Contract sprayers and larger farms need to treat rice, orchards and sloping fields where a tractor sinks in, damages the crop or can't go. They need a battery-powered, multi-rotor crop spraying drone that carries 20 litres and follows the ground by itself. Two people bring it to the field in a pickup, and one person keeps it working through the day. It is washed down with a hose each evening. Pesticide, fertiliser, dust and sun are normal.

The maker is a medium-sized farm equipment firm. It has machining, sheet metal, welding and assembly of its own, and regular suppliers of plastics, castings, forgings, composites, rubber, extrusions and electronics.

| Need | Target or limit |
|---|---|
| Volume | 20,000 a year |
| Payload | 20 kg of liquid |
| Spraying | full load out within 5 minutes, on one charge |
| Treated strip | at least 4 m, nozzles 2 m above the crop |
| Nozzle tips | standard 110° fan, size 015 (0.59 L/min at 3 bar) |
| Supply | 51.8 V nominal, to suit existing chargers |
| Hover power, full | 6.2 kW |
| Mass, battery in, no liquid | at most 35 kg |
| Size in flight | at most 2.8 × 2.5 m |
| Size for transport | at most 1.25 × 0.75 × 0.85 m, reached without tools |
| Turnaround | refilled and recharged aircraft away again in 2 minutes, one person |
| One motor stops | controlled descent with a full load |
| Jolts | 3 g upward on the full load in flight; 3 g landing on two legs |
| Parking | stands on a 15° slope, full |
| Temperature | 0 to 40 °C |
| Factory cost | about €4,000 with battery |

The designer's answer:

**What the load asks of the rotors**

I plan for 27.5 kg with battery and no liquid, so 47.5 kg full, or 466 N. My piece-by-piece estimate is heavier: 31.6 kg, or 51.6 kg and 506 N full. I check both.

| Choice | Options | Decision |
|---|---|---|
| Rotors | four of 1,026 mm, six of 838 mm or eight of 726 mm, all with the same disc area | Six. With four, a dead motor also idles its opposite, and two rotors give about 405 N. Eight cost two more motors, drives and arms. |
| Folding side arms | all at one height, or in two layers | Two layers. The folds are 428 mm apart and the arms 642 mm long, so level arms would collide. |
| Refilling | fixed tank, or lift-out tank | Lift-out. A spare is filled during the flight. |
| Structure | carbon composite, or moulded nylon and aluminium | Nylon and aluminium. The cost aim decides this, and mass pays for it. |

**Six rotors inside 2.8 × 2.5 m**

The side arms sweep 20° and the nose and tail arms are short. Neighbouring rotors then stand 867 to 873 mm apart, at least 29 mm more than a propeller's diameter. The aircraft measures 2,509 × 2,213 × 732 mm.

I expect 79 N per rotor at 2,450 rpm and 135 N at 3,200 rpm. Hover needs 466 / 6 = 78 N. The ideal power for 79 N is 604 W. At a rotor efficiency of 0.67 that is 900 W, or 3.5 N m, which is the motor's rating; its peak is 6 N m. A direct-drive outrunner does this without a reducer. Its shaft runs in two 6001 bearings.

**Arms that fold without play**

The front side arms lie at 584 mm and the rear ones at 464 mm, so they fold past each other through 111°. Nose and tail arms fold downward.

Each fold is a fork and tongue on a 5 mm pin. The pin lies 18 mm off the axis, so the cables pass through the middle. An over-centre latch would be quicker but wears loose. I use a threaded sleeve: its cone centres the knuckle and pulls the stop faces together.

The proof load is 200 N at the motor, 1.5 times peak thrust.

- At the fold: 200 × 642 = 128 N m. If the sleeve carried all of it, its 2 mm wall would see about 34 MPa.
- Tube 40 × 1.2 at the knuckle's mouth: 200 × 560 / 1,378 mm³ = 81 MPa, against about 240 for 6061-T6.
- Root in the nylon frame, on two beds 35 mm apart: 200 × 706 / 35 = 4.0 kN on the outer bed. Its strength and creep have yet to be worked out.

**Liquid in the middle, and held down**

The tank's centre is 25 mm ahead of the aircraft's middle, so emptying it moves the balance by only about 10 mm if the rest balances at the middle. The battery stands behind it. Both lift straight out.

A 3 g jolt on 21.6 kg gives 640 N upward. Two quarter-turn catches take 320 N each. The toe bears 22 mm from the screw and the heel 18 mm, so the screw sees 320 × 40 / 18 = 711 N, or 81 MPa in M4. As both catches stand at the front, 640 N × 84 mm = 54 N m also tips the tank against its shaft. Below, a probe enters a self-closing valve and stays sealed until the tank has risen 12 mm.

**Spraying under the rotors**

Eight tips pass 8 × 0.59 = 4.7 L/min. Four pumps of 1.5 L/min each feed one bar of two nozzles, at 1.2 L/min. The bars hang under the side motors, where the downwash carries the spray down. A meter watches each channel.

The tips' slots lie along the bars, turned by 10° so that the two fans of a bar pass each other. As the bars are swept by 20°, the fans stand 10° or 30° off square to the flight. From 2 m even the latter add 2 × 2 × tan 55° × cos 30° = 4.95 m to the 1.67 m that the nozzles span: 6.6 m. Slots across the bars would add only 1.95 m and miss the 4 m strip by 0.4 m.

**Standing and seeing the ground**

The skids are 500 mm apart. With the centre of mass near 500 mm, the aircraft tips at atan(250/500) = 27°. The radar hangs between the legs, 35 mm above the floor, with little but the legs and skids in its view.

For a 3 g landing on two legs, each takes 51.6 × 9.81 × 3 / 2 = 760 N. The front legs are the worse pair, with the foot 101 mm outside the knee: 77 N m in a 22 × 1.5 tube is 165 MPa, before any help from the crossbars, against about 240 for 6061-T6. But the pads touch down 123 mm beyond the feet, and the skids lever on the rear legs: 760 × 443 / 320 = 1,052 N per front leg, or 229 MPa.

**Pieces at 20,000 a year**

| Pieces | Material | Process, and what it asks of the shape |
|---|---|---|
| Frame shells, motor pods, catches, blades | PA6-GF30 | injection moulding; draft, even walls |
| Nose shell, lower cover, radome | ASA, for sunlight | injection moulding |
| Tank | HDPE, for chemicals | blow moulding; large radii, stiffening grooves |
| Motor mounts, bases, bells, landing gear tees | aluminium A380 | die casting, then machined seats or drilled holes |
| Arm roots, knuckles | aluminium 7075-T6 | turned and milled |
| Lock sleeves | aluminium 6061-T6 | turned, hard anodised |
| Arm tubes, stems, bars, legs | aluminium 6061-T6 | sawn or bent, drilled in jigs |
| Skids | aluminium 7075-T6 | sawn, drilled |
| Tray, pump carrier, battery cradle | aluminium 5052-H32 | stamped, then bent; inner radius one thickness |
| Battery case; lid and base | aluminium 6063-T6; PC-ABS V0 | extruded; moulded |
| Gaskets of pods and covers | closed-cell foam | die-cut |

The motor mount is cast because it is also the drive board's heat sink. The cell pack, motor sets, pumps, radar, flight controller, meter and nozzles are bought.

**Cables and hoses**

Six drives at 46 A peak draw 276 A. The battery socket and board terminals are rated at 300 A, and 4 AWG leads join them. A 12 AWG pair runs inside each arm through a rubber bung. The 8 mm spray hoses run outside the arms, on the pin's side, so that folding hardly stretches them. Spray electronics and radar share a fuse and a data bus of their own, so a fault there can end ground following but doesn't cut power to the motors. If the radar falls silent for 0.2 s, three of its turns, the flight controller stops the aircraft and climbs.

**Assembly and service**

1. Build the landing gear and bolt on the lower frame shell.
2. Fit the power board, spray board and battery cradle.
3. Build each arm with its motor and lay it in.
4. Close the upper shell on sealant.
5. Fit pumps, radar, covers and spray bars.
6. Fit propellers, tank, battery and catches.

Tank and battery come out by hand once their catches are turned. The tail rotor is parked first: its blade tips can otherwise stand 30 mm behind the battery catch's pivot, in the way of a hand. With the battery in, a stray command could still start it, so each drive board has a lockout: a latch that cuts off its gate drivers. It sets itself at every power-up, and is set by remote control before anyone walks up. Only the remote control releases it; a throttle command can't.

**Check against the brief**

| Target | Verdict |
|---|---|
| 20,000 a year | served by moulding, casting and stamping; capacity to be confirmed |
| 20 kg payload | lift met: 810 N peak is 1.7 times planned weight, 1.6 times estimated; tank volume to be tested |
| Out in 5 minutes, one charge | met: 4.2 minutes; even 6.8 kW uses about 480 of 932 Wh |
| 4 m strip | met on geometry: 6.6 m; evenness under the downwash to be tested |
| Follows the ground by itself | to be tested, with the radar's final cover |
| Standard tips | met: eight 110-015 tips |
| 51.8 V | met: 14 cells × 3.7 V |
| 6.2 kW hover | missed at estimated mass: 6.8 kW; about 6.0 kW at planned mass (5.3 kW at the shafts, with 88% assumed for motors and drives) |
| 35 kg | met: 27.5 planned, 31.6 estimated |
| Flight size | met: 2.51 × 2.21 m |
| Transport size | met: about 1.11 × 0.63 × 0.73 m, by hand |
| 2-minute turnaround | to be tested, as must whether one person can safely lift the full tank's 21.6 kg |
| One motor stopped | to be tested: four rotors give 540 N, but yaw control is doubtful; the flight controller gives up heading to stay level, and only 7% of spare thrust at estimated mass may call for stronger motors |
| 3 g on the load | missed by estimate: the tank's ledges dent above about 1.3 g; screws and catches hold by calculation, but the screws' inserts and the tank's shaft still need theirs |
| 3 g landing | not shown: 229 MPa in the front legs is too near 240, so they need a thicker wall or pads closer to the feet; tees and frame sockets are unproven, and need a calculation and a drop test |
| 15° slope | met: 27° |
| Washing, chemicals, dust, sun, 0 to 40 °C | to be tested |
| €4,000 | not costed, which must be done before release; served by nylon and aluminium instead of carbon, and by six rotors |

Weak spots of this model:

- **Mass.** At 51.6 kg, hover takes about 3.7 N m per motor, above the rated 3.5, until some liquid is gone. For 6.2 kW, at least 3.1 kg must come off, as 51.6 × (6.2 / 6.8)^(2/3) = 48.5 kg, plus whatever changes to tank and motors add; where, and at what cost, has to be worked out, and the assumed 88% measured.
- **Strip.** The 6.6 m are geometry. Downwash bends the fans, so a trial must show that at least 4 m are wetted evenly.
- **Tank.** I expect the catches to dent its ledges above about 1.3 g. Blowing may thin some corners to about 0.6 mm. First samples must show both. The toes and ledges must carry at least 3 / 1.3 = 2.3 times as much, proved by a 640 N pull on the tank. So that no pesticide bursts out, the parison must be thicker where it forms the corners, but not all round, which would take room from the 20 litres.
- **Radar.** It has 35 mm of ground clearance; the buyer has yet to say whether stubble or stones stand higher where it lands. Its 2 mm cover reflects part of the signal: half a wavelength, about 3.6 mm of ASA, would reflect least and has to be tried.

The model below has neither the stronger toes and ledges nor the lower mass yet. Both hold up its release, and so do the front legs, the drop test, the costing, the open sums for frame, tees and inserts, the first samples of the tank's corners, the trial of the strip, and the tests of the lockout, of the climb without radar and of the descent on a stopped motor.

design.py (build123d, millimetres) builds the pieces and their assembly, and ends with product, the parts list, where each made piece names the folder of its shop programs. Its other words: bodies: what moves as one, the first standing still; joins: how the copies of a body hold; joints: a tree, each at 0 in the pose drawn; stops: copies that meet at the end of a range; order: each copy with the way it comes from, and how far; show: about six seconds of the product at work; carries: the load of its use; yearly: how many are made in a year; spec: the ratings, loads, sizes and flows of such a product; drives: what moves each axis; tools: tool points with their payload; balances: it walks, flies, swims or balances; harnesses: wires and cables with their ends, holds and runs, cut to length. Part 1 of 4:

FILE: design.py
"""Six-rotor crop sprayer, 20 litres. The nose points to +y, the tail to -y."""

from bisect import bisect
from collections import defaultdict, namedtuple
from math import acos, asin, atan, atan2, ceil, cos, degrees, hypot, radians, sin, sqrt, tan

from build123d import *


# Rotors and arms
PROP_D, PROP_PITCH, CAMBER = 838, 229, 0.045  # 79 N at 2450 rpm, 135 N at 3200
Z_REAR, Z_FRONT = 464, 584  # the side arms fold past one another
Z_TAIL, Z_NOSE = 526, 560
SIDE_FOLD_X, SIDE_FOLD_Y, SWEEP, SIDE_ARM = 232, 214, 20, 642
END_FOLD_Y, END_ARM = 415, 272
TUBE_D, TUBE_WALL, TUBE_START, TUBE_SHORT = 40, 1.2, 20, 78
BUNG, BUNG_X, BUNG_BORE = 8, -102, 9.5  # seals the tube round its cables; threaded on before their plugs
BOND, STRETCH = 0.2, 0.8  # on the diameter: the play of a bonded seat, the interference of a rubber one

# Fold
FOLD, BARREL_D, BARREL_PLAY, CABLE_BORE = 111, 48, 0.1, 25
PIN_D, PIN_PLAY, PIN_LENGTH, PIN_OFF, BUSH_D, BUSH_LENGTH, SPOT_D = 5, 0.02, 24, 18, 7, 8, 8
LUG_R, LUG_BLEND, TONGUE, FORK_GAP, RELIEF_Y, EAR_D = 6, 5.5, 16.4, 16.6, 5, 49.4  # two bushes in the tongue carry the unlocked arm
FORK_DEPTH, ROOT_FLAT = LUG_R * tan(radians(FOLD / 2)), 11  # the flat keeps the folded knuckle off the root's thread
ROOT_BARREL, ROOT_LENGTH, SPIGOT_D, ROOT_SCREWS, ROOT_SEAT = 18, 74, 40, (-29, -63), 23.5
WAIST_D, WAIST = 32, (-53, -39)  # the spigot is relieved between its two beds
LIMITER_D, LIMITER_LENGTH, LIMITER_FLANGE, LIMITER_T = 7.8, 4, 14, 1.5  # metal sleeves take the preload of the roots' screws
# The sleeve is a union nut: it screws onto the root, and its cone centres the knuckle and draws the stop faces together
SLEEVE_D, SLEEVE_START, SLEEVE_END, SLEEVE_TURNS, THREAD_RELIEF, ROOT_THREAD = 57, -16, 54, 12, 4.5, (-14.5, -0.5)
SLEEVE_M, SLEEVE_PITCH, SLEEVE_CORE, THREAD_DEPTH, THREAD_FLOOR = 52, 3, 50.2, 1.15, 1.25  # stub trapezoidal thread DIN 380 Tr 52 x 3, with 0.25 of backlash
ROOT_GROOVE, SLEEVE_GROOVE, GROOVE_TURNS = -18, -19.4, 7  # where the grooves start: the flanks bear when the cone is seated
KNUCKLE_LENGTH, PEG_X, CONE_X, KNUCKLE_NECK, NECK_SLACK = 82, 26, 32, 44, 0.2
DRAG_X, DRAG_D, DRAG_W = 14, 45, 3  # groove of the O-ring that keeps grit from the thread and the sleeve from shaking loose

# Motor pod: origin where the arm's axis meets the motor's
POD_WALL, POD_RIM, POD_R, NECK_END, NECK_W, NECK_FLOOR = 2.5, 22, 61, -170, 70, -26
BOWL = [(-42, 43, 28), (-26, 51, 36), (-10, 56, 46), (6, 59, 57), (POD_RIM, POD_R, POD_R)]  # z, half length, half width
SEAL_T, SEAL_GAP, SEAL_W = 1.5, 1, 4  # the foam gaskets of pods and covers: free, squeezed, wide
POD_TOP, POD_RIBS, MOUTH_X, MOUTH_SEAL = POD_RIM - SEAL_GAP, (-138, -104, -79), -168.5, 5
KEY_X, KEY_D = -126, 6
CLAMP_X, CLAMP_Y, CLAMP_W, CLAMP_EAR, CLAMP_GAP = (-154, -88), 26.5, 12, 6, 1  # two caps squeeze the tube against the mount's saddles
CLAMP_BAND, CLAMP_HAUNCH, CLAMP_WELL = 3, 35, 7.6  # the caps' screws are tightened to 1 N m, with threadlocker
POD_SCREWS = [(x, s * y, z, s * turn) for x, y, z, turn in ((-138, 27, 6, 90), (-102, 27, 6, 90), (36, 37, 12, 45)) for s in (1, -1)]
MOUNT_TOP, MOTOR_PCD, AERIAL_HOLE = 25.5, 50, 6.5
LENS_Z, LAMP_D, LAMP_X, LAMP_TILT = -17, 14, 54, 17
DRIVE_D, DRIVE_Z, DRIVE_SCREWS = 92, 17.5, [(x, y) for x in (28, -28) for y in (28, -28)]
PHASE_TURNS, PHASE_X, PHASE_HOLE = (-90, 0, 90), 40, 7  # each half bridge has its own heat pad and grommet
HEAT_PAD, HEAT_PAD_X, HEAT_PAD_T, HEAT_GAP = (12, 24), 28, 1, 0.8
MOUNT_RIB_W, MOUNT_RIB = 3.6, [(CLAMP_X[1], 5, 2.2), (-39, DRIVE_Z + HEAT_GAP, 3.3), (-28, DRIVE_Z + HEAT_GAP, 3.3)]  # x, lower edge and its width

# Motor, 100 x 15 stator on two 6001 bearings
STATOR_D, STACK_Z, STACK, TOWER_D, BASE_D = 100, 36, 15, 36, 64
SHAFT_D, BEARING_D, BEARING_W, BEARING_Z = 12, 28, 8, (29, 47)
TOWER_TOP = BEARING_Z[1] + BEARING_W
BELL_D, BELL_SPIGOT, BELL_SEAT, BELL_TOP, PILOT_D, SHAFT_END = 108, 105, 57, 64, 16, 20.5

# Propeller
PIVOT, HUB_FLANGE, HUB_END_R, HUB_RIB, HUB_W = 28, 12, 14, 20, 44
HUB_SCREWS = [(x, y) for x in (5, -5) for y in (14, -14)]
BLADE_LUG, BLADE_LUG_R, WASHER, CLAMP_T, SHOULDER_D = 6, 16, 1, 3, 8
DISCS, DISC_GAP = 4, 1  # disc springs in series: together they are squeezed 1.2, and the stack strays by 0.5 at most
HUB_H = HUB_FLANGE + BLADE_LUG + 3 * WASHER + DISCS * DISC_GAP
BLADE_Z = BELL_TOP + HUB_FLANGE + WASHER + BLADE_LUG / 2
BLADE_SWING = degrees(atan2(HUB_W / 2, HUB_RIB / 2 - PIVOT) - asin(BLADE_LUG_R / hypot(HUB_W / 2, HUB_RIB / 2 - PIVOT)))
AEROFOIL = [(0.5, 0), (0.42, 0.62), (0.2, 1), (-0.15, 0.68), (-0.5, 0)]  # place along the chord, share of the thickness
# radius, chord, thickness, edge, share of the pitch angle, height
BLADE = [(46, 30, 5.2, 4.4, 0, -0.2), (62, 33, 5.3, 3.8, 0.12, -1), (95, 55, 5.4, 1.4, 0.75, -4), (135, 73, 5, 1.1, 1, -7), (200, 72, 4.6, 1, 1, -5),
         (290, 60, 3.7, 1, 1, -1), (370, 45, 2.8, 1, 1, 3), (400, 34, 2.3, 1, 1, 4), (PROP_D / 2, 18, 1.8, 1, 1, 5)]

# Frame: y, half width, underside, top, width of the rounded edge
WALL, FRAME_END = 3, END_FOLD_Y - ROOT_BARREL
HULL = [(-405, 30, 498, 554, 21), (-360, 33, 497, 555, 22), (-320, 56, 487, 555, 30), (-280, 112, 459, 540, 38), (-245, 166, 437, 513, 32),
        (-210, 196, 433, 497, 22), (-170, 201, 433, 495, 18), (-120, 199, 436, 495, 17), (-60, 182, 460, 512, 16), (25, 174, 499, 549, 16),
        (110, 188, 536, 587, 16), (170, 201, 552, 613, 18), (210, 196, 549, 614, 22), (245, 166, 542, 609, 30), (280, 112, 534, 597, 34),
        (320, 56, 531, 590, 28), (360, 33, 531, 589, 22), (405, 30, 532, 588, 21)]
SEAM = [(-500, Z_TAIL), (-314, Z_TAIL), (-240, Z_REAR), (-110, Z_REAR), (160, Z_FRONT), (240, Z_FRONT), (290, Z_NOSE), (500, Z_NOSE)]
FRAME_SCREWS = [(s * x, y) for x, y in ((42, -298), (138, -50), (138, 70), (42, 298)) for s in (1, -1)]
COLLAR_SLOT, COLLAR_H, FRAME_HOLE = (9.4, 8.4), 2.5, 5.2  # the slots point at the frame's middle, as the two shells shrink differently
NOSE_Y, NOSE_W, NOSE_L, NOSE_Z, BELLY_Z = 182, 240, 116, 619, 522
MAST_X, MAST_Y, MAST_Z = 170, 148, 634
SEAT_X, SEAT_Y, SEAT_Z, FRONT_SEAT_Y, TANK_PAD = 141, -14, 550.6, 62, (26, 44, 4)  # the tank's shoulders rest on four pads
SPRUE_HOLE, DRAIN_D, DRAINS = 8, 4, [(145, -207), (-145, -207)]
# Cable clips inside the lower shell and hose clips under it: bore, x, y and z of the screw's seat, heading
CLIPS = {"nose": (10, -10, 312, 554, 90), "tail": (10, 10, -316, 517, -90), "front left": (10, -132, 186, 578, 180), "front right": (10, 132, 186, 578, 180),
         "rear left": (10, -157, -128, 460, 90), "rear right": (10, 157, -128, 460, -90), "left rail": (17, -137, 10, 503, -90), "right rail": (10, 137, 10, 505, 90),
         "stern": (10, 102, -250, 468, -150)}
HOSE_CLIPS = {(name, s): (8, s * x, y, z, s * heading) for s in (-1, 1)
              for name, x, y, z, heading in (("front", 128, 222, 541, -90), ("rail", 140, 25, 494, -90), ("rear", 161, -181, 430, -45))}
TOP_CLIPS = {("shoulder", s): (8, s * 154, 210, 617, s * -30) for s in (-1, 1)}  # lead the front hoses clear of the folded rear blades
CLIP_T, CLIP_REACH = 1.2, 5
LEAD_HOLE, BELLY_HOLES = (-30, -86), [(-95, 195), (95, 195)]

# Nose
NOSE = [(0, 238, 114, 24, 0), (16, 232, 110, 26, -1), (32, 216, 99, 28, -4), (44, 186, 80, 26, -9), (50, 140, 52, 20, -13)]  # z, width, length, radius, y
NOSE_SCREWS = [(x, y) for x in (84, -84) for y in (47, -47)]
DECK_SCREWS = [(x, y) for x in (48, -48) for y in (46, -46)]
SHEET, MODULE, MODULE_X, DAMPER, COAX_Y = 2, (56, 60, 22), 31, 3, 20
POWER_BOARD, POWER_Z, POWER_T = (160, 96), 540, 2
POWER_SCREWS = [(x, y) for x in (-74, 0, 74) for y in (42, -42)]
ARM_PLUGS, CAN_BESIDE = [(6, 24), (-52, 24), (-52, 0), (52, -26), (52, 0), (52, 24)], 12  # in the order of the arms
POWER_PLUGS = {"J17": (-18, -28), "J18": (-26, 2), "J19": (26, 16), "J20": (-72, 13), "J21": (-26, 20)}
TERMINALS, TERMINAL_W, TERMINAL_H, LUG_T = [(-34, -38), (-34, -17)], 16, 8, 2.5  # studs for the ring lugs of the battery's leads
TERMINAL_PINS, TERMINAL_PITCH, TERMINAL_HOLE = 6, 2.54, 1.5
CHIN_Y, CHIN_W, CHIN_L, CHIN_R, CHIN_H, CHIN_DRAFT, CAMERA_DROP, CAMERA_SCREW = 195, 224, 88, 17, 61, 6, 33, 22
CHIN_SCREWS = [(x, y) for x in (102, -102) for y in (24, -24)]
SPRAY_BOARD, SPRAY_Z = (156, 56), BELLY_Z - 5
SPRAY_SCREWS = [(x, y) for x in (72, -72) for y in (20, -20)]
SPRAY_PLUGS, SPRAY_INLET = {"J7": -54, "J1": -36, "J2": -18, "J5": 0, "J3": 18, "J4": 36, "J6": 54}, -60
COMB, LEAD_D = (130, 9, 5), 3.6  # two foam combs close round the spray board's leads
COVER_WALL = 2.4

# Tank
TANK_Y, TANK_L, TANK_W, TANK_TOP_W, TANK_R, TANK_TOP_R, TANK_WALL = 25, 184, 240, 360, 14, 24, 3
TANK_FLOOR, SHOULDER_Z, HEIGHT, TANK_LIFT = 232, 553, 732, 480
BULGE = 20  # of the head toward the battery: 20 litres stand below the filler's lip
FLUTES = [((x, 254), (x, 326), 6) for x in (-70, -28, 28, 70)]  # in both broad walls: x and z of each end, depth
FLUTES += [((-74, z), (74, z), 9) for z in (350, 400, 450, 500)]
TANK_SEAM, TANK_SEAM_W, TANK_SEAM_FLANK, TANK_SEAM_Z = 1.5, 16, 30, (254, 500)  # a rib along the mould's seam on both narrow walls
HANDLE_W, HANDLE_Z, OUTLET_D, OUTLET_Z = 132, 697, 40, 210
FILLER_D, FILLER_H, FILLER_TILT = 90, 22, 33
FILLER = Pos(-130, 0, 681) * Rot(0, -FILLER_TILT, 0) * Pos(0, 0, FILLER_H)  # the neck's mouth
CAP_ROOF, CAP_SKIRT, STRAINER_R, STRAINER_RIM = 2.4, 19, 43, 1.8
NECK_PITCH, NECK_PLAY, BEAD, BEAD_CREST, BEAD_STEP, BEAD_START = 5, 0.8, 2.2, 1.6, 2.2, -14  # the 30 degree threads of both necks
VALVE_CREST, VALVE_STEP = 2.2, 2.4  # the outlet valve is screwed tight, flank on flank
PROBE_D, PROBE_TOP, VALVE_DEPTH = 18, 224, 22  # the coupling's probe seals in the tank's valve from 7 below its place to 12 above
TANK_CATCH_X, TANK_CATCH_Y, TANK_CATCH_Z, TANK_CATCH_TURN = 137, 131, 636, 90  # two turn buttons beside the nose shell hold the tank down
TANK_CATCH_W, TANK_CATCH_H, TANK_CATCH_TOE, TANK_CATCH_HEEL = 18, 12.5, 25, 20
TANK_CATCH_LEAD, TANK_CATCH_CHANNEL, TANK_CATCH_TAB = 1, 11, (4, 8, 24)
PEDESTAL, PEDESTAL_X, PEDESTAL_Y, STOP_PEG_D, STOP_PEG_H = (25, 32), 135.5, 136, 4, 5  # each catch turns on a pedestal of the upper shell
POCKET, POCKET_X = (38, 20, 14), 131  # width, height and depth of the two pockets in the tank's front
LEDGE_Z = TANK_CATCH_Z + 0.2  # the inner end of a pocket's sloping ledge: the toe rides up it and presses the tank onto its pads

# Battery
BATTERY_Y, BATTERY_W, BATTERY_L, BATTERY_R, CASE_WALL = -162, 234, 110, 9, 2.4
BATTERY_Z, END_CAP, CASE_H, BUMPER_H, BUMPER_T = 322, 10, 228, 28, 2
BATTERY_TOP = BATTERY_Z + CASE_H + 2 * END_CAP
PACK_H, PACK_FOAM, CAP_RIB_Y = CASE_H - 2, (190, 10, 3), 35
CATCH_Y, CATCH_Z, CATCH_T, CATCH_W, CATCH_SHOULDER = -238, BATTERY_TOP + 1.5, 4.3, 28, 6
CASE_SCREWS = [(x * (BATTERY_W / 2 - 6.5), y * (BATTERY_L / 2 - 6.5)) for x in (1, -1) for y in (1, -1)]
GRIP_D, GRIP_W, GRIP_H, GRIP_R = 10, 130, 40, 20
SOCKET_X, SOCKET_Y, SOCKET_SCREW = -24, 4, 21  # from the battery's middle
CRADLE_W, CRADLE_X, CRADLE_TOP = 80, 120, 431
TAB_X, TAB_Y, TAB_W, TAB_LENGTH, TAB_ANGLE = 104, 57.8, 16, 34, 85  # lead the battery onto its socket
CRADLE_SCREWS = [(x, y) for x in (140, -140) for y in (18, -18)]

# Landing gear
LEG_D, LEG_WALL, LEG_BEND_R, LEG_SOCKET, LEG_NECK = 22, 1.5, 90, 32, 24
SKID_D, SKID_WALL, SKID_X, SKID_Z, SKID_LENGTH, FOOT_Y, PAD_LENGTH = 20, 2, 250, 17, 610, 160, 52
SPLAY_X, SPLAY_Y, KNEE_Z = 0.2, 0.1, {-1: 374, 1: 468}  # run per height; the knees of rear and front legs
CROSSBAR_D, CROSSBAR_Z, TRAY_BOLT_X = 18, 184, 45
TEE_D, TEE_RUN, TEE_FLOOR, TEE_BRANCH, TEE_BOLT, TEE_PLAY, TEE_GATE = 29, 36, 17, 42, 31, 0.25, {20: 16.2, 22: 17.7}
TRAY_Z = CROSSBAR_Z - CROSSBAR_D / 2
RADAR_D, RADAR_BASE, RADOME_H, RADOME_PCD = 136, 16, 122, 146
RADAR_SCREWS = [(x, y) for y in (TANK_Y, -TANK_Y) for x in (28, -28)]

# Spray system
STEM_D, STEM_X, STEM_SOCKET, BAR_Z, NOZZLE_SPAN, FEED_Z = 22, -92, 30, {-1: -256, 1: -284}, 290, 31
HOSE_D, HOSE_BORE = 8, 5
BAR_BOLT, VALVE_W = 24.5, 40  # a bar tee's bolt lies below the bleed valve's channel
CARRIER_Y, CARRIER_X, CARRIER_SCREWS = 123, 122, [(88, 138), (-88, 138)]
PUMP_X, PUMP_Y, PUMP_Z, PUMP_SCREWS, PUMP_PAD = (-90, -30, 30, 90), 155, 242, (14, 64), 2
METER_Y, METER_Z, METER_SCREWS, MANIFOLD_Z = 204, 334, (10, 32), 216
LEVEL_X, LEVEL_Y = -50, 92

CUT, KEEP = Mode.SUBTRACT, Mode.INTERSECT
UP = (Align.CENTER, Align.CENTER, Align.MIN)
DOWN = (Align.CENTER, Align.CENTER, Align.MAX)


# Shapes that many pieces share

def slope(angle):
    return tan(radians(angle))


def rod(a, b, d):
    a, b = Vector(a), Vector(b)
    return Solid.make_cylinder(d / 2, (b - a).length, Plane(a, z_dir=b - a))


def post(d, z0, z1, draft=0):
    """A round boss or hole, d across at z0, that narrows toward z1 by its draft."""
    if not draft:
        return rod((0, 0, z0), (0, 0, z1), d)
    return Solid.make_cone(d / 2, d / 2 - abs(z1 - z0) * slope(draft), abs(z1 - z0), Plane((0, 0, z0), x_dir=(3, 4, 0), z_dir=(0, 0, z1 - z0)))


def block(x0, x1, y0, y1, z0, z1):
    return Solid.make_box(x1 - x0, y1 - y0, z1 - z0, Plane((x0, y0, z0)))


def outline(corners, r=0):
    face = Face(Wire.make_polygon(corners))
    return (face.fillet_2d(r, face.vertices()) if r else face).outer_wire()


def oblong(w, l, r, z, y=0):
    return outline([(a * w / 2, y + b * l / 2, z) for a, b in ((1, 1), (-1, 1), (-1, -1), (1, -1))], r)


def slab(w, l, r, z0, z1, draft=0):
    """A block with round corners, w x l at z0, that narrows toward z1 by its draft."""
    if not draft:
        return Solid.extrude(Face(oblong(w, l, r, z0)), (0, 0, z1 - z0))
    less = abs(z1 - z0) * slope(draft)
    return Solid.make_loft([oblong(w, l, r, z0), oblong(w - 2 * less, l - 2 * less, r and r - less, z1)], ruled=True)


def turned(profile, axis=Axis.Z):
    """A solid of revolution from (radius, place along the axis)."""
    points = [(r, 0, s) if axis == Axis.Z else (s, -r, 0) for r, s in profile]
    return Solid.revolve(Face(Wire.make_polygon(points)), 360, axis)


def bead(d, height, start, turns=2, tip=BEAD_CREST, pitch=NECK_PITCH):
    """The turns of a 30 degree thread, or of its groove, along z on a face of diameter d; they point inward if height is negative."""
    crest, foot, wide = d / 2 + height, d / 2 - 0.2 * height, tip + 2.4 * abs(height) * slope(15)
    section = Face(outline([(foot, 0, -wide / 2), (crest, 0, -tip / 2), (crest, 0, tip / 2), (foot, 0, wide / 2)]))
    return [Solid.sweep(section, Edge.make_helix(pitch, min(1, turns - k) * pitch, d / 2), is_frenet=True).moved(Pos(0, 0, start + k * pitch) * Rot(0, 0, 90))
            for k in range(ceil(turns))]


def scallop(d, floor, mouth, inset=0):
    """The recess for a screw's head, open toward +x and toward its mouth."""
    w, floor = d + 2 * inset, floor + (inset if mouth < floor else -inset)
    return slab(40 + w, w, w / 2 - 0.6, floor, mouth, -1.5).moved(Pos(20, 0))


def faired(rows, x):
    """The row at x, on curves that pass through the given rows and never overshoot them."""
    rates = [[(v - u) / (b[0] - a[0]) for u, v in zip(a, b)] for a, b in zip(rows, rows[1:])]
    ways = [rates[0], *([2 * p * q / (p + q) if p * q > 0 else 0 for p, q in zip(a, b)] for a, b in zip(rates, rates[1:])), rates[-1]]
    k = min(max(bisect([row[0] for row in rows], x) - 1, 0), len(rows) - 2)
    h = rows[k + 1][0] - rows[k][0]
    t = (x - rows[k][0]) / h
    return [(1 + 2 * t) * (1 - t) ** 2 * a + t * (1 - t) ** 2 * h * p + t * t * (3 - 2 * t) * b + t * t * (t - 1) * h * q
            for a, b, p, q in zip(rows[k], rows[k + 1], ways[k], ways[k + 1])][1:]


def steps(start, end, count):
    return [start + (end - start) * k / count for k in range(count + 1)]


# Frame

Arm = namedtuple("Arm", "name side end fold roll length spin phase")  # side, end: the signs of x and y; roll turns the fold about the arm
ARMS = [Arm("nose", 0, 1, Pos(0, END_FOLD_Y, Z_NOSE) * Rot(0, 0, 90), -90, END_ARM, 1, 0),
        Arm("front left", -1, 1, Pos(-SIDE_FOLD_X, SIDE_FOLD_Y, Z_FRONT) * Rot(0, 0, 180 - SWEEP), 0, SIDE_ARM, -1, SWEEP),
        Arm("rear left", -1, -1, Pos(-SIDE_FOLD_X, -SIDE_FOLD_Y, Z_REAR) * Rot(0, 0, 180 + SWEEP), 180, SIDE_ARM, 1, 55),
        Arm("tail", 0, -1, Pos(0, -END_FOLD_Y, Z_TAIL) * Rot(0, 0, -90), -90, END_ARM, -1, 8),
        Arm("rear right", 1, -1, Pos(SIDE_FOLD_X, -SIDE_FOLD_Y, Z_REAR) * Rot(0, 0, -SWEEP), 0, SIDE_ARM, 1, -62),
        Arm("front right", 1, 1, Pos(SIDE_FOLD_X, SIDE_FOLD_Y, Z_FRONT) * Rot(0, 0, SWEEP), 180, SIDE_ARM, -1, -SWEEP)]
CORNERS = [(side, end) for side in (-1, 1) for end in (-1, 1)]
TANK_CATCHES = {side: Pos(side * TANK_CATCH_X, TANK_CATCH_Y, TANK_CATCH_Z) for side in (-1, 1)}


def leg_at(side, end, z):
    """The point on a leg's axis at height z; above its knee a leg stands upright."""
    rise = min(z, KNEE_Z[end]) - SKID_Z
    return Vector(side * (SKID_X - SPLAY_X * rise), end * (FOOT_Y - SPLAY_Y * rise), z)


def knee(side, end):
    """A leg's own frame: at its knee, x the way that it splays."""
    return Pos(leg_at(side, end, KNEE_Z[end])) * Rot(0, 0, degrees(atan2(end * SPLAY_Y, side * SPLAY_X)))


def seam_z(y):
    (y0, z0), (y1, z1) = next(pair for pair in zip(SEAM, SEAM[1:]) if pair[1][0] >= y)
    return z0 + (z1 - z0) * (y - y0) / (y1 - y0)


def well_z(y):
    """Where a screw well of the lower shell meets its boss in the upper one."""
    return round(faired(HULL, y)[2]) - 19


def beyond_seam(side):
    """All that lies on the far side of the seam from the upper (1) or lower (-1) shell."""
    far = Z_TAIL - side * 300
    face = Face(Wire.make_polygon([(-400, y, z) for y, z in [*SEAM, (SEAM[-1][0], far), (SEAM[0][0], far)]]))
    return Solid.extrude(face.fillet_2d(14, [v for v in face.vertices() if abs(v.Y) < FRAME_END]), (800, 0, 0))


def hull_edge(y, side):
    """Points up the right flank and over the rounded edge of one shell at y."""
    half, under, top, wide = faired(HULL, y)
    crown, middle = (top if side > 0 else under), (top + under) / 2
    high, skirt = 0.62 * (crown - middle), 0.38 * (crown - middle)
    edge = [Vector(half - abs(skirt) * slope(4) - wide * (cos(radians(6)) - cos(radians(a))), y, crown - high * (1 - sin(radians(a)))) for a in steps(6, 90, 4)]
    return [Vector(half + 16 * slope(4), y, middle - side * 16), *edge]


def hull_section(y, side, inset):
    points, ahead = hull_edge(y, side), hull_edge(y + 1, side)
    ways = [points[1] - points[0]] * 2 + [points[k + 1] - points[k - 1] for k in (2, 3, 4)] + [Vector(-1, 0, 0)]
    normals = [Vector(way.Z, 0, -way.X).normalized() * side for way in ways]
    right = [p - n * inset * hypot(1, (q - p).dot(n)) for p, q, n in zip(points, ahead, normals)]
    left = [Vector(-p.X, p.Y, p.Z) for p in reversed(right)]
    return Wire([Edge.make_line(right[0], right[1]), Edge.make_spline(right[1:], parameters=steps(0, 1, 4)), Edge.make_line(right[-1], left[0]),
                 Edge.make_spline(left[:-1], parameters=steps(0, 1, 4)), Edge.make_line(left[-2], left[-1]), Edge.make_line(left[-1], right[0])])


TANK_BAY, BATTERY_BAY = (TANK_W + 6, TANK_L + 4, TANK_R, TANK_Y), (BATTERY_W + 8, BATTERY_L + 8, BATTERY_R + 3, BATTERY_Y)


def bay(w, l, r, y, side, inset):
    """The shaft for tank or battery, with 1 degree of draft from the sloping seam."""
    def rim(z):
        more = {b: inset + side * (z - seam_z(y + b * l / 2)) * slope(1) for b in (1, -1)}
        return outline([(a * (w / 2 + more[b]), y + b * (l / 2 + more[b]), z) for a, b in ((1, 1), (-1, 1), (-1, -1), (1, -1))], r + inset)
    return Solid.make_loft([rim(390), rim(660)], ruled=True)


def frame_body(side, inset):
    """The upper (1) or lower (-1) half of the frame as a solid, inset from its skin; it runs a little past the seam."""
    with BuildPart() as body:
        add(Solid.make_loft([hull_section(y, side, inset) for y in steps(HULL[0][0], HULL[-1][0], 45)]))
        for end, z in ((-1, Z_TAIL), (1, Z_NOSE)):
            add(slab(600, 900 + 260 * slope(1), 0, z - side * 130, z + side * 200, 1).moved(Pos(0, end * (FRAME_END - inset - 450))), mode=KEEP)
        barrel = rod((-ROOT_LENGTH, 0, 0), (0, 0, 0), 54 - 2 * inset) & slab(200, 90, 0, -side * 6, side * 40, 1).moved(Pos(-ROOT_BARREL - inset - 100 + 6 * slope(1), 0))
        add([barrel.moved(arm.fold) for arm in ARMS if arm.side])
        with Locations((0, NOSE_Y)):  # level plinths for the nose shell and the chin cover
            add(slab(NOSE_W - 2 * inset, NOSE_L - 2 * inset, 24 - inset, *((NOSE_Z - inset, 572) if side > 0 else (BELLY_Z + inset, 568)), -1.5))
        if side > 0:
            with Locations((MAST_X, MAST_Y), (-MAST_X, MAST_Y)):
                add(post(30 - 2 * inset, MAST_Z - inset, 580, -1.5))
            with Locations((SEAT_X, SEAT_Y), (-SEAT_X, SEAT_Y)):
                add(slab(TANK_PAD[0] + 2 - 2 * inset, TANK_PAD[1] + 2 - 2 * inset, 4 - inset, SEAT_Z - inset, 510, -1))
            with Locations((0, CATCH_Y)):
                add(slab(34 - 2 * inset, 22 - 2 * inset, 8 - inset, CATCH_Z - inset, 485, -1))
            with Locations((PEDESTAL_X, PEDESTAL_Y), (-PEDESTAL_X, PEDESTAL_Y)):
                add(slab(PEDESTAL[0] - 2 * inset, PEDESTAL[1] - 2 * inset, 6 - inset, TANK_CATCH_Z - inset, 580, -1))
        else:
            for corner in CORNERS:
                with Locations(knee(*corner)):
                    add(post(29 - 2 * inset, LEG_NECK + (LEG_SOCKET + inset if inset else 0), LEG_NECK + LEG_SOCKET + 33, -0.6))
        add(bay(*TANK_BAY, side, inset), mode=CUT)
        add(bay(*BATTERY_BAY, side, inset), mode=CUT)
    return body.part


def guide_ribs(side):
    """They stand on the walls of both shafts, with a lead-in, and leave the tank 1 of play and the battery 0.6."""
    places = []  # x, y, heading, reach
    for a, b in CORNERS:
        places += [(a * 98, TANK_Y + b * TANK_BAY[1] / 2, -90 * b, 3), (a * TANK_BAY[0] / 2, TANK_Y + b * 55, 90 + 90 * a, 3.4),
                   (a * 70, BATTERY_Y + b * BATTERY_BAY[1] / 2, -90 * b, 3.4), (a * BATTERY_BAY[0] / 2, BATTERY_Y + b * 20, 90 + 90 * a, 3.4)]
    return [Solid.make_loft([outline([(-1.5, -w, side * z), (r, -w, side * z), (r, w, side * z), (-1.5, w, side * z)])
                             for z, r, w in ((-2, reach, 1.1), (12, reach - 0.2, 0.9), (22, -0.8, 0.75))], ruled=True).moved(Pos(x, y, seam_z(y)) * Rot(0, 0, heading))
            for x, y, heading, reach in places]


def frame_shell(side):
    """What both shells share: the skin, the guide ribs, and the saddles and screw seats of the six arm roots."""
    # A bead of peelable sealant closes the seam between the shells
    with BuildPart() as room:
        add(frame_body(side, WALL))
        with Locations([arm.fold * Pos(2 - ROOT_LENGTH, 0) for arm in ARMS]):
            add(slab(2.2, 47, 0, -side, side * 36, -0.7), mode=CUT)
        with Locations([arm.fold * Pos(x, 0) for arm in ARMS for x in ROOT_SCREWS]):
            add(post(LIMITER_FLANGE + 5, side * 15, side * 36, -1), mode=CUT)
    with BuildPart() as shell:
        add(frame_body(side, 0))
        add(guide_ribs(side))
        add(beyond_seam(side), mode=CUT)
        add(room.part, mode=CUT)
        add([rod((-ROOT_LENGTH - 1, 0, 0), (0, 0, 0), SPIGOT_D).moved(arm.fold) for arm in ARMS], mode=CUT)
        with Locations([arm.fold * Pos(x, 0) for arm in ARMS for x in ROOT_SCREWS]):
            add(post(LIMITER_FLANGE + 0.5, side * ROOT_SEAT, side * 40, -1), mode=CUT)
            add(post(SPOT_D, 0, side * 30), mode=CUT)
    return shell.part


def up_to_skin(shape, y, side, inset):
    """Ends a boss or hole at y in the frame's sloping top (1) or underside (-1)."""
    before, z, after = (faired(HULL, y + dy)[2 if side > 0 else 1] for dy in (-1, 0, 1))
    return shape.split(Plane((0, y, z), z_dir=Vector(0, after - before, -2) * side).offset(inset))


def make_upper_frame_shell(drilled=True):
    with BuildPart() as shell:
        add(frame_shell(1))
        add([up_to_skin(post(8.2, well_z(y), 620, -0.6).moved(Pos(x, y)), y, 1, WALL / 2) for x, y in FRAME_SCREWS])
        add([up_to_skin(post(3.5, well_z(y), well_z(y) + 60, 0.5).moved(Pos(x, y)), y, 1, WALL) for x, y in FRAME_SCREWS], mode=CUT)
        with Locations((0, NOSE_Y, NOSE_Z)):
            add(slab(204, 76, 12, 1, -WALL - 1, 2), mode=CUT)
            with Locations([(x, 0) for x, y in POWER_SCREWS if y > 0]):  # a driver reaches the power board's screws
                add(slab(8, POWER_BOARD[1] - 4, 3.5, 1, -WALL - 1, 2), mode=CUT)
            with Locations(NOSE_SCREWS + DECK_SCREWS):
                add(post(7, -1, -10, 1))
                add(post(2.3, 0, -10), mode=CUT)
        with Locations((MAST_X, MAST_Y, MAST_Z), (-MAST_X, MAST_Y, MAST_Z)):
            Hole(5.25, WALL + 1)
        with Locations([clip[1:4] for clip in TOP_CLIPS.values()]):
            add([post(7.4, 0, -4.5, -1), post(6.2, -10.5, -4, -1)])
            add(post(2.3, 0, -8.3, 0.5), mode=CUT)
        if drilled:
            add(post(SPRUE_HOLE, SEAT_Z, SEAT_Z - WALL).moved(Pos(SEAT_X, SEAT_Y)), mode=CUT)
        with Locations((0, CATCH_Y, CATCH_Z), *TANK_CATCHES.values()):
            add(post(10.5, -1, -10, 1))
            Hole(2.5, 11)
        beside = (TANK_CATCH_W + STOP_PEG_D) / 2  # one peg stops a tank catch's heel when it is shut, and its toe when it is open
        with Locations([at * Pos(-side * beside, beside) for side, at in TANK_CATCHES.items()]):
            add(post(STOP_PEG_D, 0, STOP_PEG_H, 1))
    return shell.part


def belly_pilots():
    """Place and diameter of the blind holes in the frame's underside."""
    return ([((x, BATTERY_Y + y, CRADLE_TOP), 3.4) for x, y in CRADLE_SCREWS] + [((x, y, BELLY_Z), 3.4) for x, y in CARRIER_SCREWS]
            + [((x, CHIN_Y + y, BELLY_Z), 2.3) for x, y in CHIN_SCREWS] + [((x, CHIN_Y + y, SPRAY_Z), 2.3) for x, y in SPRAY_SCREWS]
            + [(clip[1:4], 2.3) for clip in HOSE_CLIPS.values()])


def make_lower_frame_shell(drilled=True):
    with BuildPart() as shell:
        add(frame_shell(-1))
        add([post(d + 5.4, 0, 3.6 * d + 2.5, 0.6).moved(Pos(at)) for at, d in belly_pilots()])
        add([post(d, 0, 3.6 * d, 0.5).moved(Pos(at)) for at, d in belly_pilots()], mode=CUT)
        with Locations([(x, NOSE_Y + y) for x, y in POWER_SCREWS]):
            add(post(6.5, POWER_Z, BELLY_Z + 1, -1))
            add(post(2.3, POWER_Z, POWER_Z - 13, 0.5), mode=CUT)
        add([up_to_skin(post(13.6, well_z(y), 440, -0.7).moved(Pos(x, y)), y, -1, WALL / 2) for x, y in FRAME_SCREWS])
        with Locations([(x, y, well_z(y)) for x, y in FRAME_SCREWS]):
            add(post(12.4, 0, COLLAR_H, 2))  # a collar locates the upper shell's boss, and carries the shear between the shells
            add([post(FRAME_HOLE, 0, -WALL), post(9, -WALL, -80, -0.7)], mode=CUT)
        with BuildSketch(*[Pos(x, y, well_z(y)) * Rot(0, 0, degrees(atan2(y, x))) for x, y in FRAME_SCREWS]):
            SlotOverall(*COLLAR_SLOT)
        extrude(amount=COLLAR_H, taper=-2, mode=CUT)
        add([up_to_skin(post(5.8, z, z - 60, -0.6).moved(Pos(x, y)), y, -1, WALL / 2) for _, x, y, z, _ in CLIPS.values()])
        add([post(2.3, z, z - 8, 0.5).moved(Pos(x, y)) for _, x, y, z, _ in CLIPS.values()], mode=CUT)
        with Locations(BELLY_HOLES):
            add(post(18, BELLY_Z - 1, BELLY_Z + WALL + 1), mode=CUT)
        with Locations(LEAD_HOLE):
            add(slab(52, 23, 10, 462, 436, -1), mode=CUT)
        with Locations(DRAINS):
            add(post(DRAIN_D, CRADLE_TOP, CRADLE_TOP + 8), mode=CUT)
        if drilled:
            add(post(SPRUE_HOLE, Z_REAR, Z_TAIL).moved(Pos(SEAT_X, SEAT_Y)), mode=CUT)  # takes the sprue away
            add([rod((-20, 0, 0), (20, 0, 0), 4.2).moved(knee(*corner) * Pos(0, 0, LEG_NECK + 12)) for corner in CORNERS], mode=CUT)
        with Locations([knee(*corner) for corner in CORNERS]):
            add(post(LEG_D + 0.2, LEG_NECK + LEG_SOCKET, LEG_NECK - 1, -0.5), mode=CUT)
    return shell.part


def nose_body(inset):
    rows = [(z - inset * share, w - 2 * inset * (1.1 - share / 3), l - 2 * inset * (1.05 - share / 3), r - inset, y)
            for (z, w, l, r, y), share in zip(NOSE, (0.2, 0.2, 0.45, 0.8, 1))]
    with BuildPart() as body:
        add(Solid.make_loft([oblong(w, l, r, z, y) for z, w, l, r, y in rows]))
        with Locations([Pos(x, y) * Rot(0, 0, 90 if y > 0 else -90) for x, y in NOSE_SCREWS]):
            add(scallop(8, COVER_WALL, 60, inset), mode=CUT)
    return body.part


def make_nose_shell():
    with BuildPart() as shell:
        add(nose_body(0))
        add(nose_body(COVER_WALL), mode=CUT)
        with Locations(NOSE_SCREWS):
            add(post(6, 0, -SEAL_GAP, 3))  # the screws seat on these, and squeeze the gasket no further
            add(post(3.3, -SEAL_GAP, COVER_WALL), mode=CUT)
    return shell.part


def rim_gasket(w, l, r, gap=0):
    with BuildPart() as gasket:
        with BuildSketch():
            RectangleRounded(w, l, r)
            RectangleRounded(w - 2 * SEAL_W, l - 2 * SEAL_W, r - SEAL_W, mode=CUT)
            if gap:
                Rectangle(gap, l, align=(Align.CENTER, Align.MAX), mode=CUT)
        extrude(amount=SEAL_T)
    return gasket.part


def make_nose_gasket():
    return rim_gasket(*NOSE[0][1:4])


def make_chin_gasket():
    return rim_gasket(CHIN_W, CHIN_L, CHIN_R, COMB[0])


CAMERA = Pos(0, CHIN_L / 2 - CAMERA_DROP * slope(CHIN_DRAFT), -CAMERA_DROP) * Rot(-90 - CHIN_DRAFT, 0, 0)  # on the chin cover, looking along its z


def chin_body(inset):
    with BuildPart() as body:
        add(slab(CHIN_W - 2 * inset, CHIN_L - 2 * inset, CHIN_R - inset, 0, inset - CHIN_H, CHIN_DRAFT))
        fillet(body.edges().group_by(Axis.Z)[0], 9 - inset)
        with Locations([Pos(x, y) * Rot(0, 0, 0 if x > 0 else 180) for x, y in CHIN_SCREWS]):
            add(scallop(8, -COVER_WALL, -70, inset), mode=CUT)
    return body.part


def chin_cable_way():
    return slab(COMB[0] - 0.4, 16, 0, 1, 2 * SEAL_GAP - 2 * COMB[1], 1).moved(Pos(0, 2 - CHIN_L / 2))


def make_cable_comb():
    """Its notched edge is y = 0."""
    with BuildPart() as comb:
        with BuildSketch():
            Rectangle(*COMB[:2], align=(Align.CENTER, Align.MIN))
            with Locations([(x, 0) for x in SPRAY_PLUGS.values()]):
                Circle(LEAD_D / 2, mode=CUT)
        extrude(amount=COMB[2])
    return comb.part


def make_chin_cover(drilled=True):
    with BuildPart() as cover:
        add(chin_body(0))
        add(chin_body(COVER_WALL), mode=CUT)
        with Locations(CHIN_SCREWS):
            add(post(6, 0, SEAL_GAP, 3))
            add(post(3.3, SEAL_GAP, -COVER_WALL), mode=CUT)
        add(chin_cable_way(), mode=CUT)
        if drilled:
            add(post(DRAIN_D, -CHIN_H, COVER_WALL - CHIN_H), mode=CUT)
            add([rod((x, 0, 1), (x, 0, -5), d).moved(CAMERA) for x, d in ((0, 22), (CAMERA_SCREW, 3.4), (-CAMERA_SCREW, 3.4))], mode=CUT)
    return cover.part


def make_avionics_deck():
    with BuildPart() as deck:
        with BuildSketch():
            RectangleRounded(120, 104, 6)
            with Locations(DECK_SCREWS):
                Circle(1.7, mode=CUT)
        extrude(amount=SHEET)
    return deck.part


# Arms

def lug_blend():
    """Centre of the blend between a fold's end face and its lug, and the point where the blend meets the lug."""
    centre = Vector(LUG_BLEND, PIN_OFF - sqrt((LUG_R + LUG_BLEND) ** 2 - LUG_BLEND ** 2))
    return centre, centre + (Vector(0, PIN_OFF) - centre).normalized() * LUG_BLEND


def fold_waste():
    """What is milled off a barrel that ends toward +x, leaving the stop face and the round lug."""
    centre, meet = lug_blend()
    with BuildPart() as waste:
        with BuildSketch():
            with BuildLine():
                Polyline((0, PIN_OFF + LUG_R), (0, 30), (12, 30), (12, -30), (0, -30), (0, centre.Y))
                RadiusArc((0, centre.Y), meet, LUG_BLEND)
                RadiusArc(meet, (0, PIN_OFF + LUG_R), -LUG_R)
            make_face()
        extrude(amount=30, both=True)
    return waste.part


BARREL_R = (BARREL_D - BARREL_PLAY) / 2
ROOT_PROFILE = [(SPIGOT_D / 2 - 1, -ROOT_LENGTH), (SPIGOT_D / 2, 1 - ROOT_LENGTH), (SPIGOT_D / 2, -ROOT_BARREL), (EAR_D / 2, -ROOT_BARREL), (EAR_D / 2, ROOT_THREAD[0]),
                *[(SLEEVE_M / 2, x) for x in ROOT_THREAD], (EAR_D / 2, ROOT_THREAD[1]), (EAR_D / 2, LUG_R + 0.5)]
LIMITER_SEAT = ROOT_SEAT - LIMITER_LENGTH


def lock_groove(d, depth, start):
    return [turn.moved(Rot(0, 90, 0)) for turn in bead(d, depth, start, GROOVE_TURNS, THREAD_FLOOR, SLEEVE_PITCH)]


def make_arm_root():
    with BuildPart() as root:
        add(turned([*ROOT_PROFILE, (CABLE_BORE / 2, LUG_R + 0.5), (CABLE_BORE / 2, 2 - ROOT_LENGTH), (CABLE_BORE / 2 + 2, -ROOT_LENGTH)], Axis.X))
        add(turned([(WAIST_D / 2, x) for x in WAIST] + [(SPIGOT_D, x) for x in reversed(WAIST)], Axis.X), mode=CUT)
        for turn in lock_groove(SLEEVE_M, -THREAD_DEPTH, ROOT_GROOVE):
            add(turn, mode=CUT)
        add(fold_waste(), mode=CUT)
        add(block(-FORK_DEPTH, 10, 0, 30, -FORK_GAP / 2, FORK_GAP / 2), mode=CUT)
        add(block(-ROOT_FLAT, 0, PIN_OFF + LUG_R, 30, -30, 30), mode=CUT)
        with Locations((0, PIN_OFF)):
            Cylinder(PIN_D / 2, BARREL_D, mode=CUT)
            add([post(SPOT_D, s * PIN_LENGTH / 2, s * 30) for s in (1, -1)], mode=CUT)
        with Locations([Pos(x, 0) * Rot(turn, 0, 0) for x in ROOT_SCREWS for turn in range(0, 360, 90)]):  # M5 in a spot face, for side and end arms alike
            add([post(5, 0, ROOT_SEAT), post(SPOT_D, LIMITER_SEAT, ROOT_SEAT)], mode=CUT)
    return root.part


KNUCKLE_PROFILE = [(KNUCKLE_NECK / 2 - 0.7, KNUCKLE_LENGTH), (KNUCKLE_NECK / 2, KNUCKLE_LENGTH - 1.5), (KNUCKLE_NECK / 2, CONE_X + (BARREL_D - KNUCKLE_NECK) / 2),
                   (BARREL_R, CONE_X + BARREL_PLAY / 2), (BARREL_R, -LUG_R - 0.5)]


def make_arm_knuckle():
    socket = (TUBE_D + BOND) / 2
    with BuildPart() as knuckle:
        add(turned([*KNUCKLE_PROFILE, (CABLE_BORE / 2, -LUG_R - 0.5), (CABLE_BORE / 2, TUBE_START - 8), (CABLE_BORE / 2 + 5, TUBE_START), (socket, TUBE_START),
                    (socket, KNUCKLE_LENGTH - 0.5), (socket + 0.5, KNUCKLE_LENGTH)], Axis.X))
        with BuildSketch(), Locations((DRAG_X, -DRAG_D / 2)):
            Rectangle(DRAG_W, 3, align=(Align.CENTER, Align.MAX))
        revolve(axis=Axis.X, mode=CUT)
        add(fold_waste().mirror(Plane.YZ), mode=CUT)
        add([block(-10, FORK_DEPTH, RELIEF_Y, 30, z, z + 24) for z in (TONGUE / 2, -TONGUE / 2 - 24)], mode=CUT)
        with Locations((0, PIN_OFF)):
            Cylinder(BUSH_D / 2, BARREL_D, mode=CUT)
        with Locations((PEG_X, 0)):  # M5
            Cylinder(2.5, BARREL_D + 2, mode=CUT)
    return knuckle.part


SLEEVE_PROFILE = [(24, SLEEVE_END), (26, CONE_X + 4), (26, 26), (SLEEVE_D / 2, 21), (SLEEVE_D / 2, SLEEVE_START)]
SLEEVE_MOUTH, RELIEF_R = [(SLEEVE_CORE / 2 + 1, SLEEVE_START), (SLEEVE_CORE / 2, SLEEVE_START + 1)], SLEEVE_M / 2 + 0.4
SLEEVE_BORE = [(SLEEVE_CORE / 2, THREAD_RELIEF), (SLEEVE_CORE / 2, LUG_R + 1), (BARREL_D / 2, LUG_R + 4), (BARREL_D / 2, CONE_X),
               ((KNUCKLE_NECK + NECK_SLACK) / 2, CONE_X + (BARREL_D - KNUCKLE_NECK - NECK_SLACK) / 2), ((KNUCKLE_NECK + NECK_SLACK) / 2, SLEEVE_END)]


def make_lock_sleeve():
    r = SLEEVE_CORE / 2
    with BuildPart() as sleeve:
        add(turned([*SLEEVE_PROFILE, *SLEEVE_MOUTH, (r, 0), (RELIEF_R, 0), (RELIEF_R, THREAD_RELIEF), *SLEEVE_BORE], Axis.X))
        for turn in lock_groove(SLEEVE_CORE, THREAD_DEPTH, SLEEVE_GROOVE):
            add(turn, mode=CUT)
    return sleeve.part


def tube(d, wall, length, holes=()):
    """A tube along x from 0; holes: (x, diameter, turn about the tube from +z, through both walls)."""
    with BuildPart() as piece:
        with BuildSketch(Plane.YZ):
            Circle(d / 2)
            Circle(d / 2 - wall, mode=CUT)
        extrude(amount=length)
        for x, size, turn, both in holes:
            with Locations(Pos(x, 0) * Rot(turn, 0, 0)):
                add(post(size, d, -d if both else 0), mode=CUT)
    return piece.part


def arm_tube(length, peg_turn):
    return TUBE_D, TUBE_WALL, length - TUBE_SHORT - TUBE_START, [(PEG_X - TUBE_START, 5.1, peg_turn, True), (length + KEY_X - TUBE_START, KEY_D + 0.2, 0, False)]


def stem_tube(end):
    return STEM_D, 1, NECK_FLOOR - BAR_Z[end] - TEE_FLOOR, [(x, 4.2, 90, True) for x in (STEM_SOCKET - 12, NECK_FLOOR - BAR_Z[end] - BAR_BOLT)]


CROSSBAR_HALF = leg_at(1, 1, CROSSBAR_Z).X - TEE_FLOOR
CROSSBAR_Y = leg_at(1, 1, CROSSBAR_Z).Y
TUBES = {"side arm tube": arm_tube(SIDE_ARM, 0), "end arm tube": arm_tube(END_ARM, 90), "front stem": stem_tube(1), "rear stem": stem_tube(-1),
         "nozzle bar": (STEM_D, 1, NOZZLE_SPAN - 2 * TEE_FLOOR, [(x - TEE_FLOOR, 4.2, 90, True) for x in (BAR_BOLT, NOZZLE_SPAN + STEM_X, NOZZLE_SPAN - BAR_BOLT)]),
         "skid": (SKID_D, SKID_WALL, SKID_LENGTH, [(SKID_LENGTH / 2 + y, 4.2, 0, True) for y in (FOOT_Y, -FOOT_Y)]),
         "crossbar": (CROSSBAR_D, 2.5, 2 * CROSSBAR_HALF, [(CROSSBAR_HALF + s * x, 4.2, turn, True) for s in (1, -1)
                      for x, turn in ((TRAY_BOLT_X, 0), (CROSSBAR_HALF + TEE_FLOOR - TEE_BOLT, 90 - degrees(atan(SPLAY_Y))))]),
         "long nozzle hose": (HOSE_D, 1.5, NOZZLE_SPAN + STEM_X - 48, []), "short nozzle hose": (HOSE_D, 1.5, -STEM_X - 36, []),
         "pump hose": (HOSE_D, 1.5, METER_Z - PUMP_Z - 32, [])}


def make_side_arm_tube():
    return tube(*TUBES["side arm tube"])


def make_end_arm_tube():
    return tube(*TUBES["end arm tube"])


def make_tube_bung():
    return ring(TUBE_D - 2 * TUBE_WALL + STRETCH, BUNG_BORE, BUNG)


# Motor pods

def bowl(inset):
    rings = [(z + inset * (k == 0), a - inset * 1.04, b - inset * (1.04 if z == POD_RIM else 1.15)) for k, (z, a, b) in enumerate(BOWL)]
    return Solid.make_loft([Wire([Edge.make_ellipse(a, b, Plane((0, 0, z), x_dir=(-1, 0, 0)))]) for z, a, b in rings])

def pod_body(inset):
    with BuildPart() as body:
        with Locations(((NECK_END - 20) / 2, 0)):
            add(slab(-NECK_END - 20 - 2 * inset + 0.8, NECK_W - 2 * inset, 0, POD_RIM, NECK_FLOOR + inset, 1))
        fillet(body.edges().group_by(Axis.Z)[0].sort_by(SortBy.LENGTH)[-2:], 19 - inset)
        add(bowl(inset))
        for x, y, z, turn in POD_SCREWS:
            with Locations(Pos(x, y) * Rot(0, 0, turn)):
                add(scallop(8.2, z - POD_WALL, -50, inset), mode=CUT)
    return body.part


def pod_mouth():
    """Room for the tube, and the gap above it that the mount's end wall closes."""
    return [rod((NECK_END - 2, 0, 0), (2 - TUBE_SHORT, 0, 0), TUBE_D + 0.4), slab(10, 47, 0, -1, POD_RIM + 1, -2).moved(Pos(NECK_END, 0))]


LAMP = Pos(LAMP_X, 0, LENS_Z) * Rot(0, 90 + LAMP_TILT, 0)  # on the pod's skin, shining along its z
POD_DRAIN = Pos(20, 0, BOWL[0][0])


def motor_pod(stem, drilled=True):
    with BuildPart() as room:
        add(pod_body(POD_WALL))
        with Locations([(x, 0) for x in POD_RIBS]):
            add(slab(2, NECK_W, 0, -5, NECK_FLOOR, -0.7), mode=CUT)
    with BuildPart() as pod:
        add(pod_body(0))
        if stem:
            with Locations((STEM_X, 0)):
                add(post(TEE_D, NECK_FLOOR - STEM_SOCKET, NECK_FLOOR + 1, -0.6))
                add(post(STEM_D + 0.2, NECK_FLOOR, NECK_FLOOR - STEM_SOCKET, -0.5), mode=CUT)
        add(room.part, mode=CUT)
        add(pod_mouth(), mode=CUT)
        split(bisect_by=Plane.XY.offset(POD_TOP), keep=Keep.BOTTOM)
        add([post(4.5, z, z - POD_WALL).moved(Pos(x, y)) for x, y, z, _ in POD_SCREWS], mode=CUT)
        add(post(DRAIN_D, -1, 4).moved(POD_DRAIN), mode=CUT)
        if stem:  # for a link antenna on the front arms, a blanking plug on the rear ones
            add(post(AERIAL_HOLE, BOWL[0][0] - 1, BOWL[0][0] + 4), mode=CUT)
        if drilled:
            add(post(LAMP_D, 2, -8).moved(LAMP), mode=CUT)
        if drilled and stem:
            with Locations(Pos(STEM_X, 0, NECK_FLOOR - STEM_SOCKET + 12) * Rot(90, 0, 0)):
                Cylinder(2.1, 40, mode=CUT)
    return pod.part


def make_side_motor_pod():
    return motor_pod(stem=True)


def make_end_motor_pod():
    return motor_pod(stem=False)


def make_lamp_lens():
    with BuildPart() as lens:
        with BuildSketch(Plane.YZ.offset(25)):
            with Locations((0, LENS_Z)):
                RectangleRounded(34, 32, 8)
        extrude(amount=45)
        add(bowl(-1.8), mode=KEEP)
        add(bowl(-0.08), mode=CUT)
    return lens.part


def make_pod_gasket():
    """Open at the tube's end, where the mouth seal takes over."""
    with BuildPart() as gasket:
        with BuildSketch():
            for inset, mode in ((0, Mode.ADD), (SEAL_W, CUT)):
                Circle(POD_R - inset, mode=mode)
                Rectangle(-NECK_END, NECK_W - 2 * inset, align=(Align.MAX, Align.CENTER), mode=mode)
        extrude(amount=SEAL_T)
    return gasket.part


def make_mouth_seal():
    """Stretched over the tube, it fills the pod's neck and meets the ends of its gasket. Its y is up."""
    half, top, floor = NECK_W / 2 - POD_WALL + 0.4, POD_TOP + SEAL_T, NECK_FLOOR + POD_WALL - 0.8
    right = [(half - 0.8, floor), (half, POD_TOP), (NECK_W / 2 - SEAL_W, POD_TOP), (NECK_W / 2 - SEAL_W, top)]
    with BuildPart() as seal:
        with BuildSketch() as plan:
            Polygon(*right, *[(-x, y) for x, y in reversed(right)], align=None)
            fillet(plan.vertices().group_by(Axis.Y)[0], 16)
            Circle((TUBE_D - STRETCH) / 2, mode=CUT)
        extrude(amount=MOUTH_SEAL)
    return seal.part


def make_clamp_cap():
    """The tube's axis is its x. Haunches on both sides of each screw's head lead its pull into the band."""
    top, half, r = -CLAMP_GAP / 2, CLAMP_Y + 4.5, TUBE_D / 2 + CLAMP_BAND
    right = [(half + 1, top), (half, top - CLAMP_EAR - 1), (r * sin(radians(CLAMP_HAUNCH)), -r * cos(radians(CLAMP_HAUNCH)))]
    with BuildPart() as cap:
        with BuildSketch(Plane.YZ):
            with BuildLine():
                ears = Polyline(*[(-y, z) for y, z in reversed(right)], *right)
                ThreePointArc(ears @ 1, (0, -r), ears @ 0)
            make_face()
            Circle(TUBE_D / 2, mode=CUT)
        extrude(amount=CLAMP_W, both=True)
        add(slab(CLAMP_W, 2 * half, 3, top, -TUBE_D, 2), mode=KEEP)
        with PolarLocations(CLAMP_Y, 2, 90):
            add([post(4.8, top, top - CLAMP_EAR, 2), scallop(CLAMP_WELL, top - CLAMP_EAR, -r)], mode=CUT)
    return cap.part


MOUNT_BOSSES = [screw[:3] for screw in POD_SCREWS] + [(x, y, CLAMP_GAP / 2) for x in CLAMP_X for y in (CLAMP_Y, -CLAMP_Y)]


def make_motor_mount(tapped=True):
    with BuildPart() as mount:
        add(post(2 * POD_R, POD_RIM, MOUNT_TOP, 4))
        with Locations(((NECK_END - 20) / 2, 0)):
            add(slab(-NECK_END - 20 + 0.8, NECK_W, 0, POD_RIM, MOUNT_TOP, 4))
        with Locations((-114, 0)), GridLocations(0, 9, 1, 5):  # cooling fins
            add(slab(96, 2.4, 0, MOUNT_TOP, MOUNT_TOP + 6, 3))
        add(slab(3.4, 47.6, 0, POD_RIM, 1, 2).moved(Pos(MOUTH_X, 0)))
        add([slab(5.4, 2 * CLAMP_Y, 0, POD_RIM, 1, 2).moved(Pos(x, 0)) for x in CLAMP_X])  # saddles
        with GridLocations(0, 2 * CLAMP_Y, 1, 2):  # ribs carry the thrust from the motor to the outer clamp
            add(Solid.make_loft([outline([(x, -MOUNT_RIB_W / 2, POD_RIM), (x, MOUNT_RIB_W / 2, POD_RIM), (x, w / 2, z), (x, -w / 2, z)]) for x, z, w in MOUNT_RIB], ruled=True))
        for x, y, z in MOUNT_BOSSES:
            with Locations((x, y)):
                add(post(8, z, POD_RIM, -1))
        add(rod((NECK_END - 2, 0, 0), (-TUBE_SHORT, 0, 0), TUBE_D), mode=CUT)
        with Locations((KEY_X, 0)):  # keys the mount to the tube
            add(post(KEY_D + 0.2, POD_RIM, 17.5, 3))
        with Locations(DRIVE_SCREWS):
            add(post(6.5, DRIVE_Z, POD_RIM, -3))
        for turn in PHASE_TURNS:
            add(slab(*HEAT_PAD, 2, DRIVE_Z + HEAT_GAP, POD_RIM, -3).moved(Rot(0, 0, turn) * Pos(HEAT_PAD_X, 0)))
            add(post(PHASE_HOLE + 0.3, POD_RIM, MOUNT_TOP, 3).moved(Rot(0, 0, turn) * Pos(PHASE_X, 0)), mode=CUT)
        add(post(27, POD_RIM, DRIVE_Z + HEAT_GAP, 3))  # a closed cup under the shaft's nut
        add(post(23, MOUNT_TOP, SHAFT_END - 0.7, 3), mode=CUT)
        with PolarLocations(MOTOR_PCD / 2, 4, 45):
            add(post(4.7, POD_RIM, MOUNT_TOP, 3), mode=CUT)
        if tapped:
            add([post(4, z, z + 10.5).moved(Pos(x, y)) for x, y, z in MOUNT_BOSSES], mode=CUT)
            with Locations(DRIVE_SCREWS):
                add(post(3, DRIVE_Z, DRIVE_Z + 6.2), mode=CUT)
    return mount.part


def board(sketch, holes, thickness=1.6, leads=(), lead_d=0):
    with BuildPart() as laminate:
        with BuildSketch():
            add(sketch)
            with Locations(holes):
                Circle(1.6, mode=CUT)
            if leads:
                with Locations(leads):
                    Circle(lead_d / 2, mode=CUT)
        extrude(amount=thickness)
    return laminate.part


def make_drive_board():
    return board(Circle(DRIVE_D / 2), DRIVE_SCREWS, 1.6, [Rot(0, 0, turn) * Pos(PHASE_X, 0) for turn in PHASE_TURNS], 2.85)


def terminal_pins():
    row = [(k - (TERMINAL_PINS - 1) / 2) * TERMINAL_PITCH for k in range(TERMINAL_PINS)]
    return [Pos(x, y) for x in row for y in row]


def make_power_board():
    return board(RectangleRounded(*POWER_BOARD, 4), POWER_SCREWS, POWER_T, [Pos(*at) * place for at in TERMINALS for place in terminal_pins()], TERMINAL_HOLE)


def make_spray_board():
    return board(RectangleRounded(*SPRAY_BOARD, 4), SPRAY_SCREWS)


def pad(w, l, thickness, holes=()):
    with BuildPart() as piece:
        with BuildSketch():
            RectangleRounded(w, l, 2)
            if holes:
                with Locations(holes):
                    Circle(2.25, mode=CUT)
        extrude(amount=thickness)
    return piece.part


def make_thermal_pad():
    return pad(*HEAT_PAD, HEAT_PAD_T)


def make_module_damper():
    return pad(*MODULE[:2], DAMPER)


def make_tank_pad():
    return pad(*TANK_PAD)


def make_pack_foam():
    return pad(*PACK_FOAM)


def make_pump_pad():
    return pad(46, 70, PUMP_PAD, [(0, z - sum(PUMP_SCREWS) / 2) for z in PUMP_SCREWS])


# Motors and propellers

BASE_TOP, BASE_BOSS, BEARING_SHOULDER = MOUNT_TOP + 3.5, MOUNT_TOP + 7, 24.5
BEARING_SEAT = BEARING_D - 0.02  # N7 for a 6001 bearing
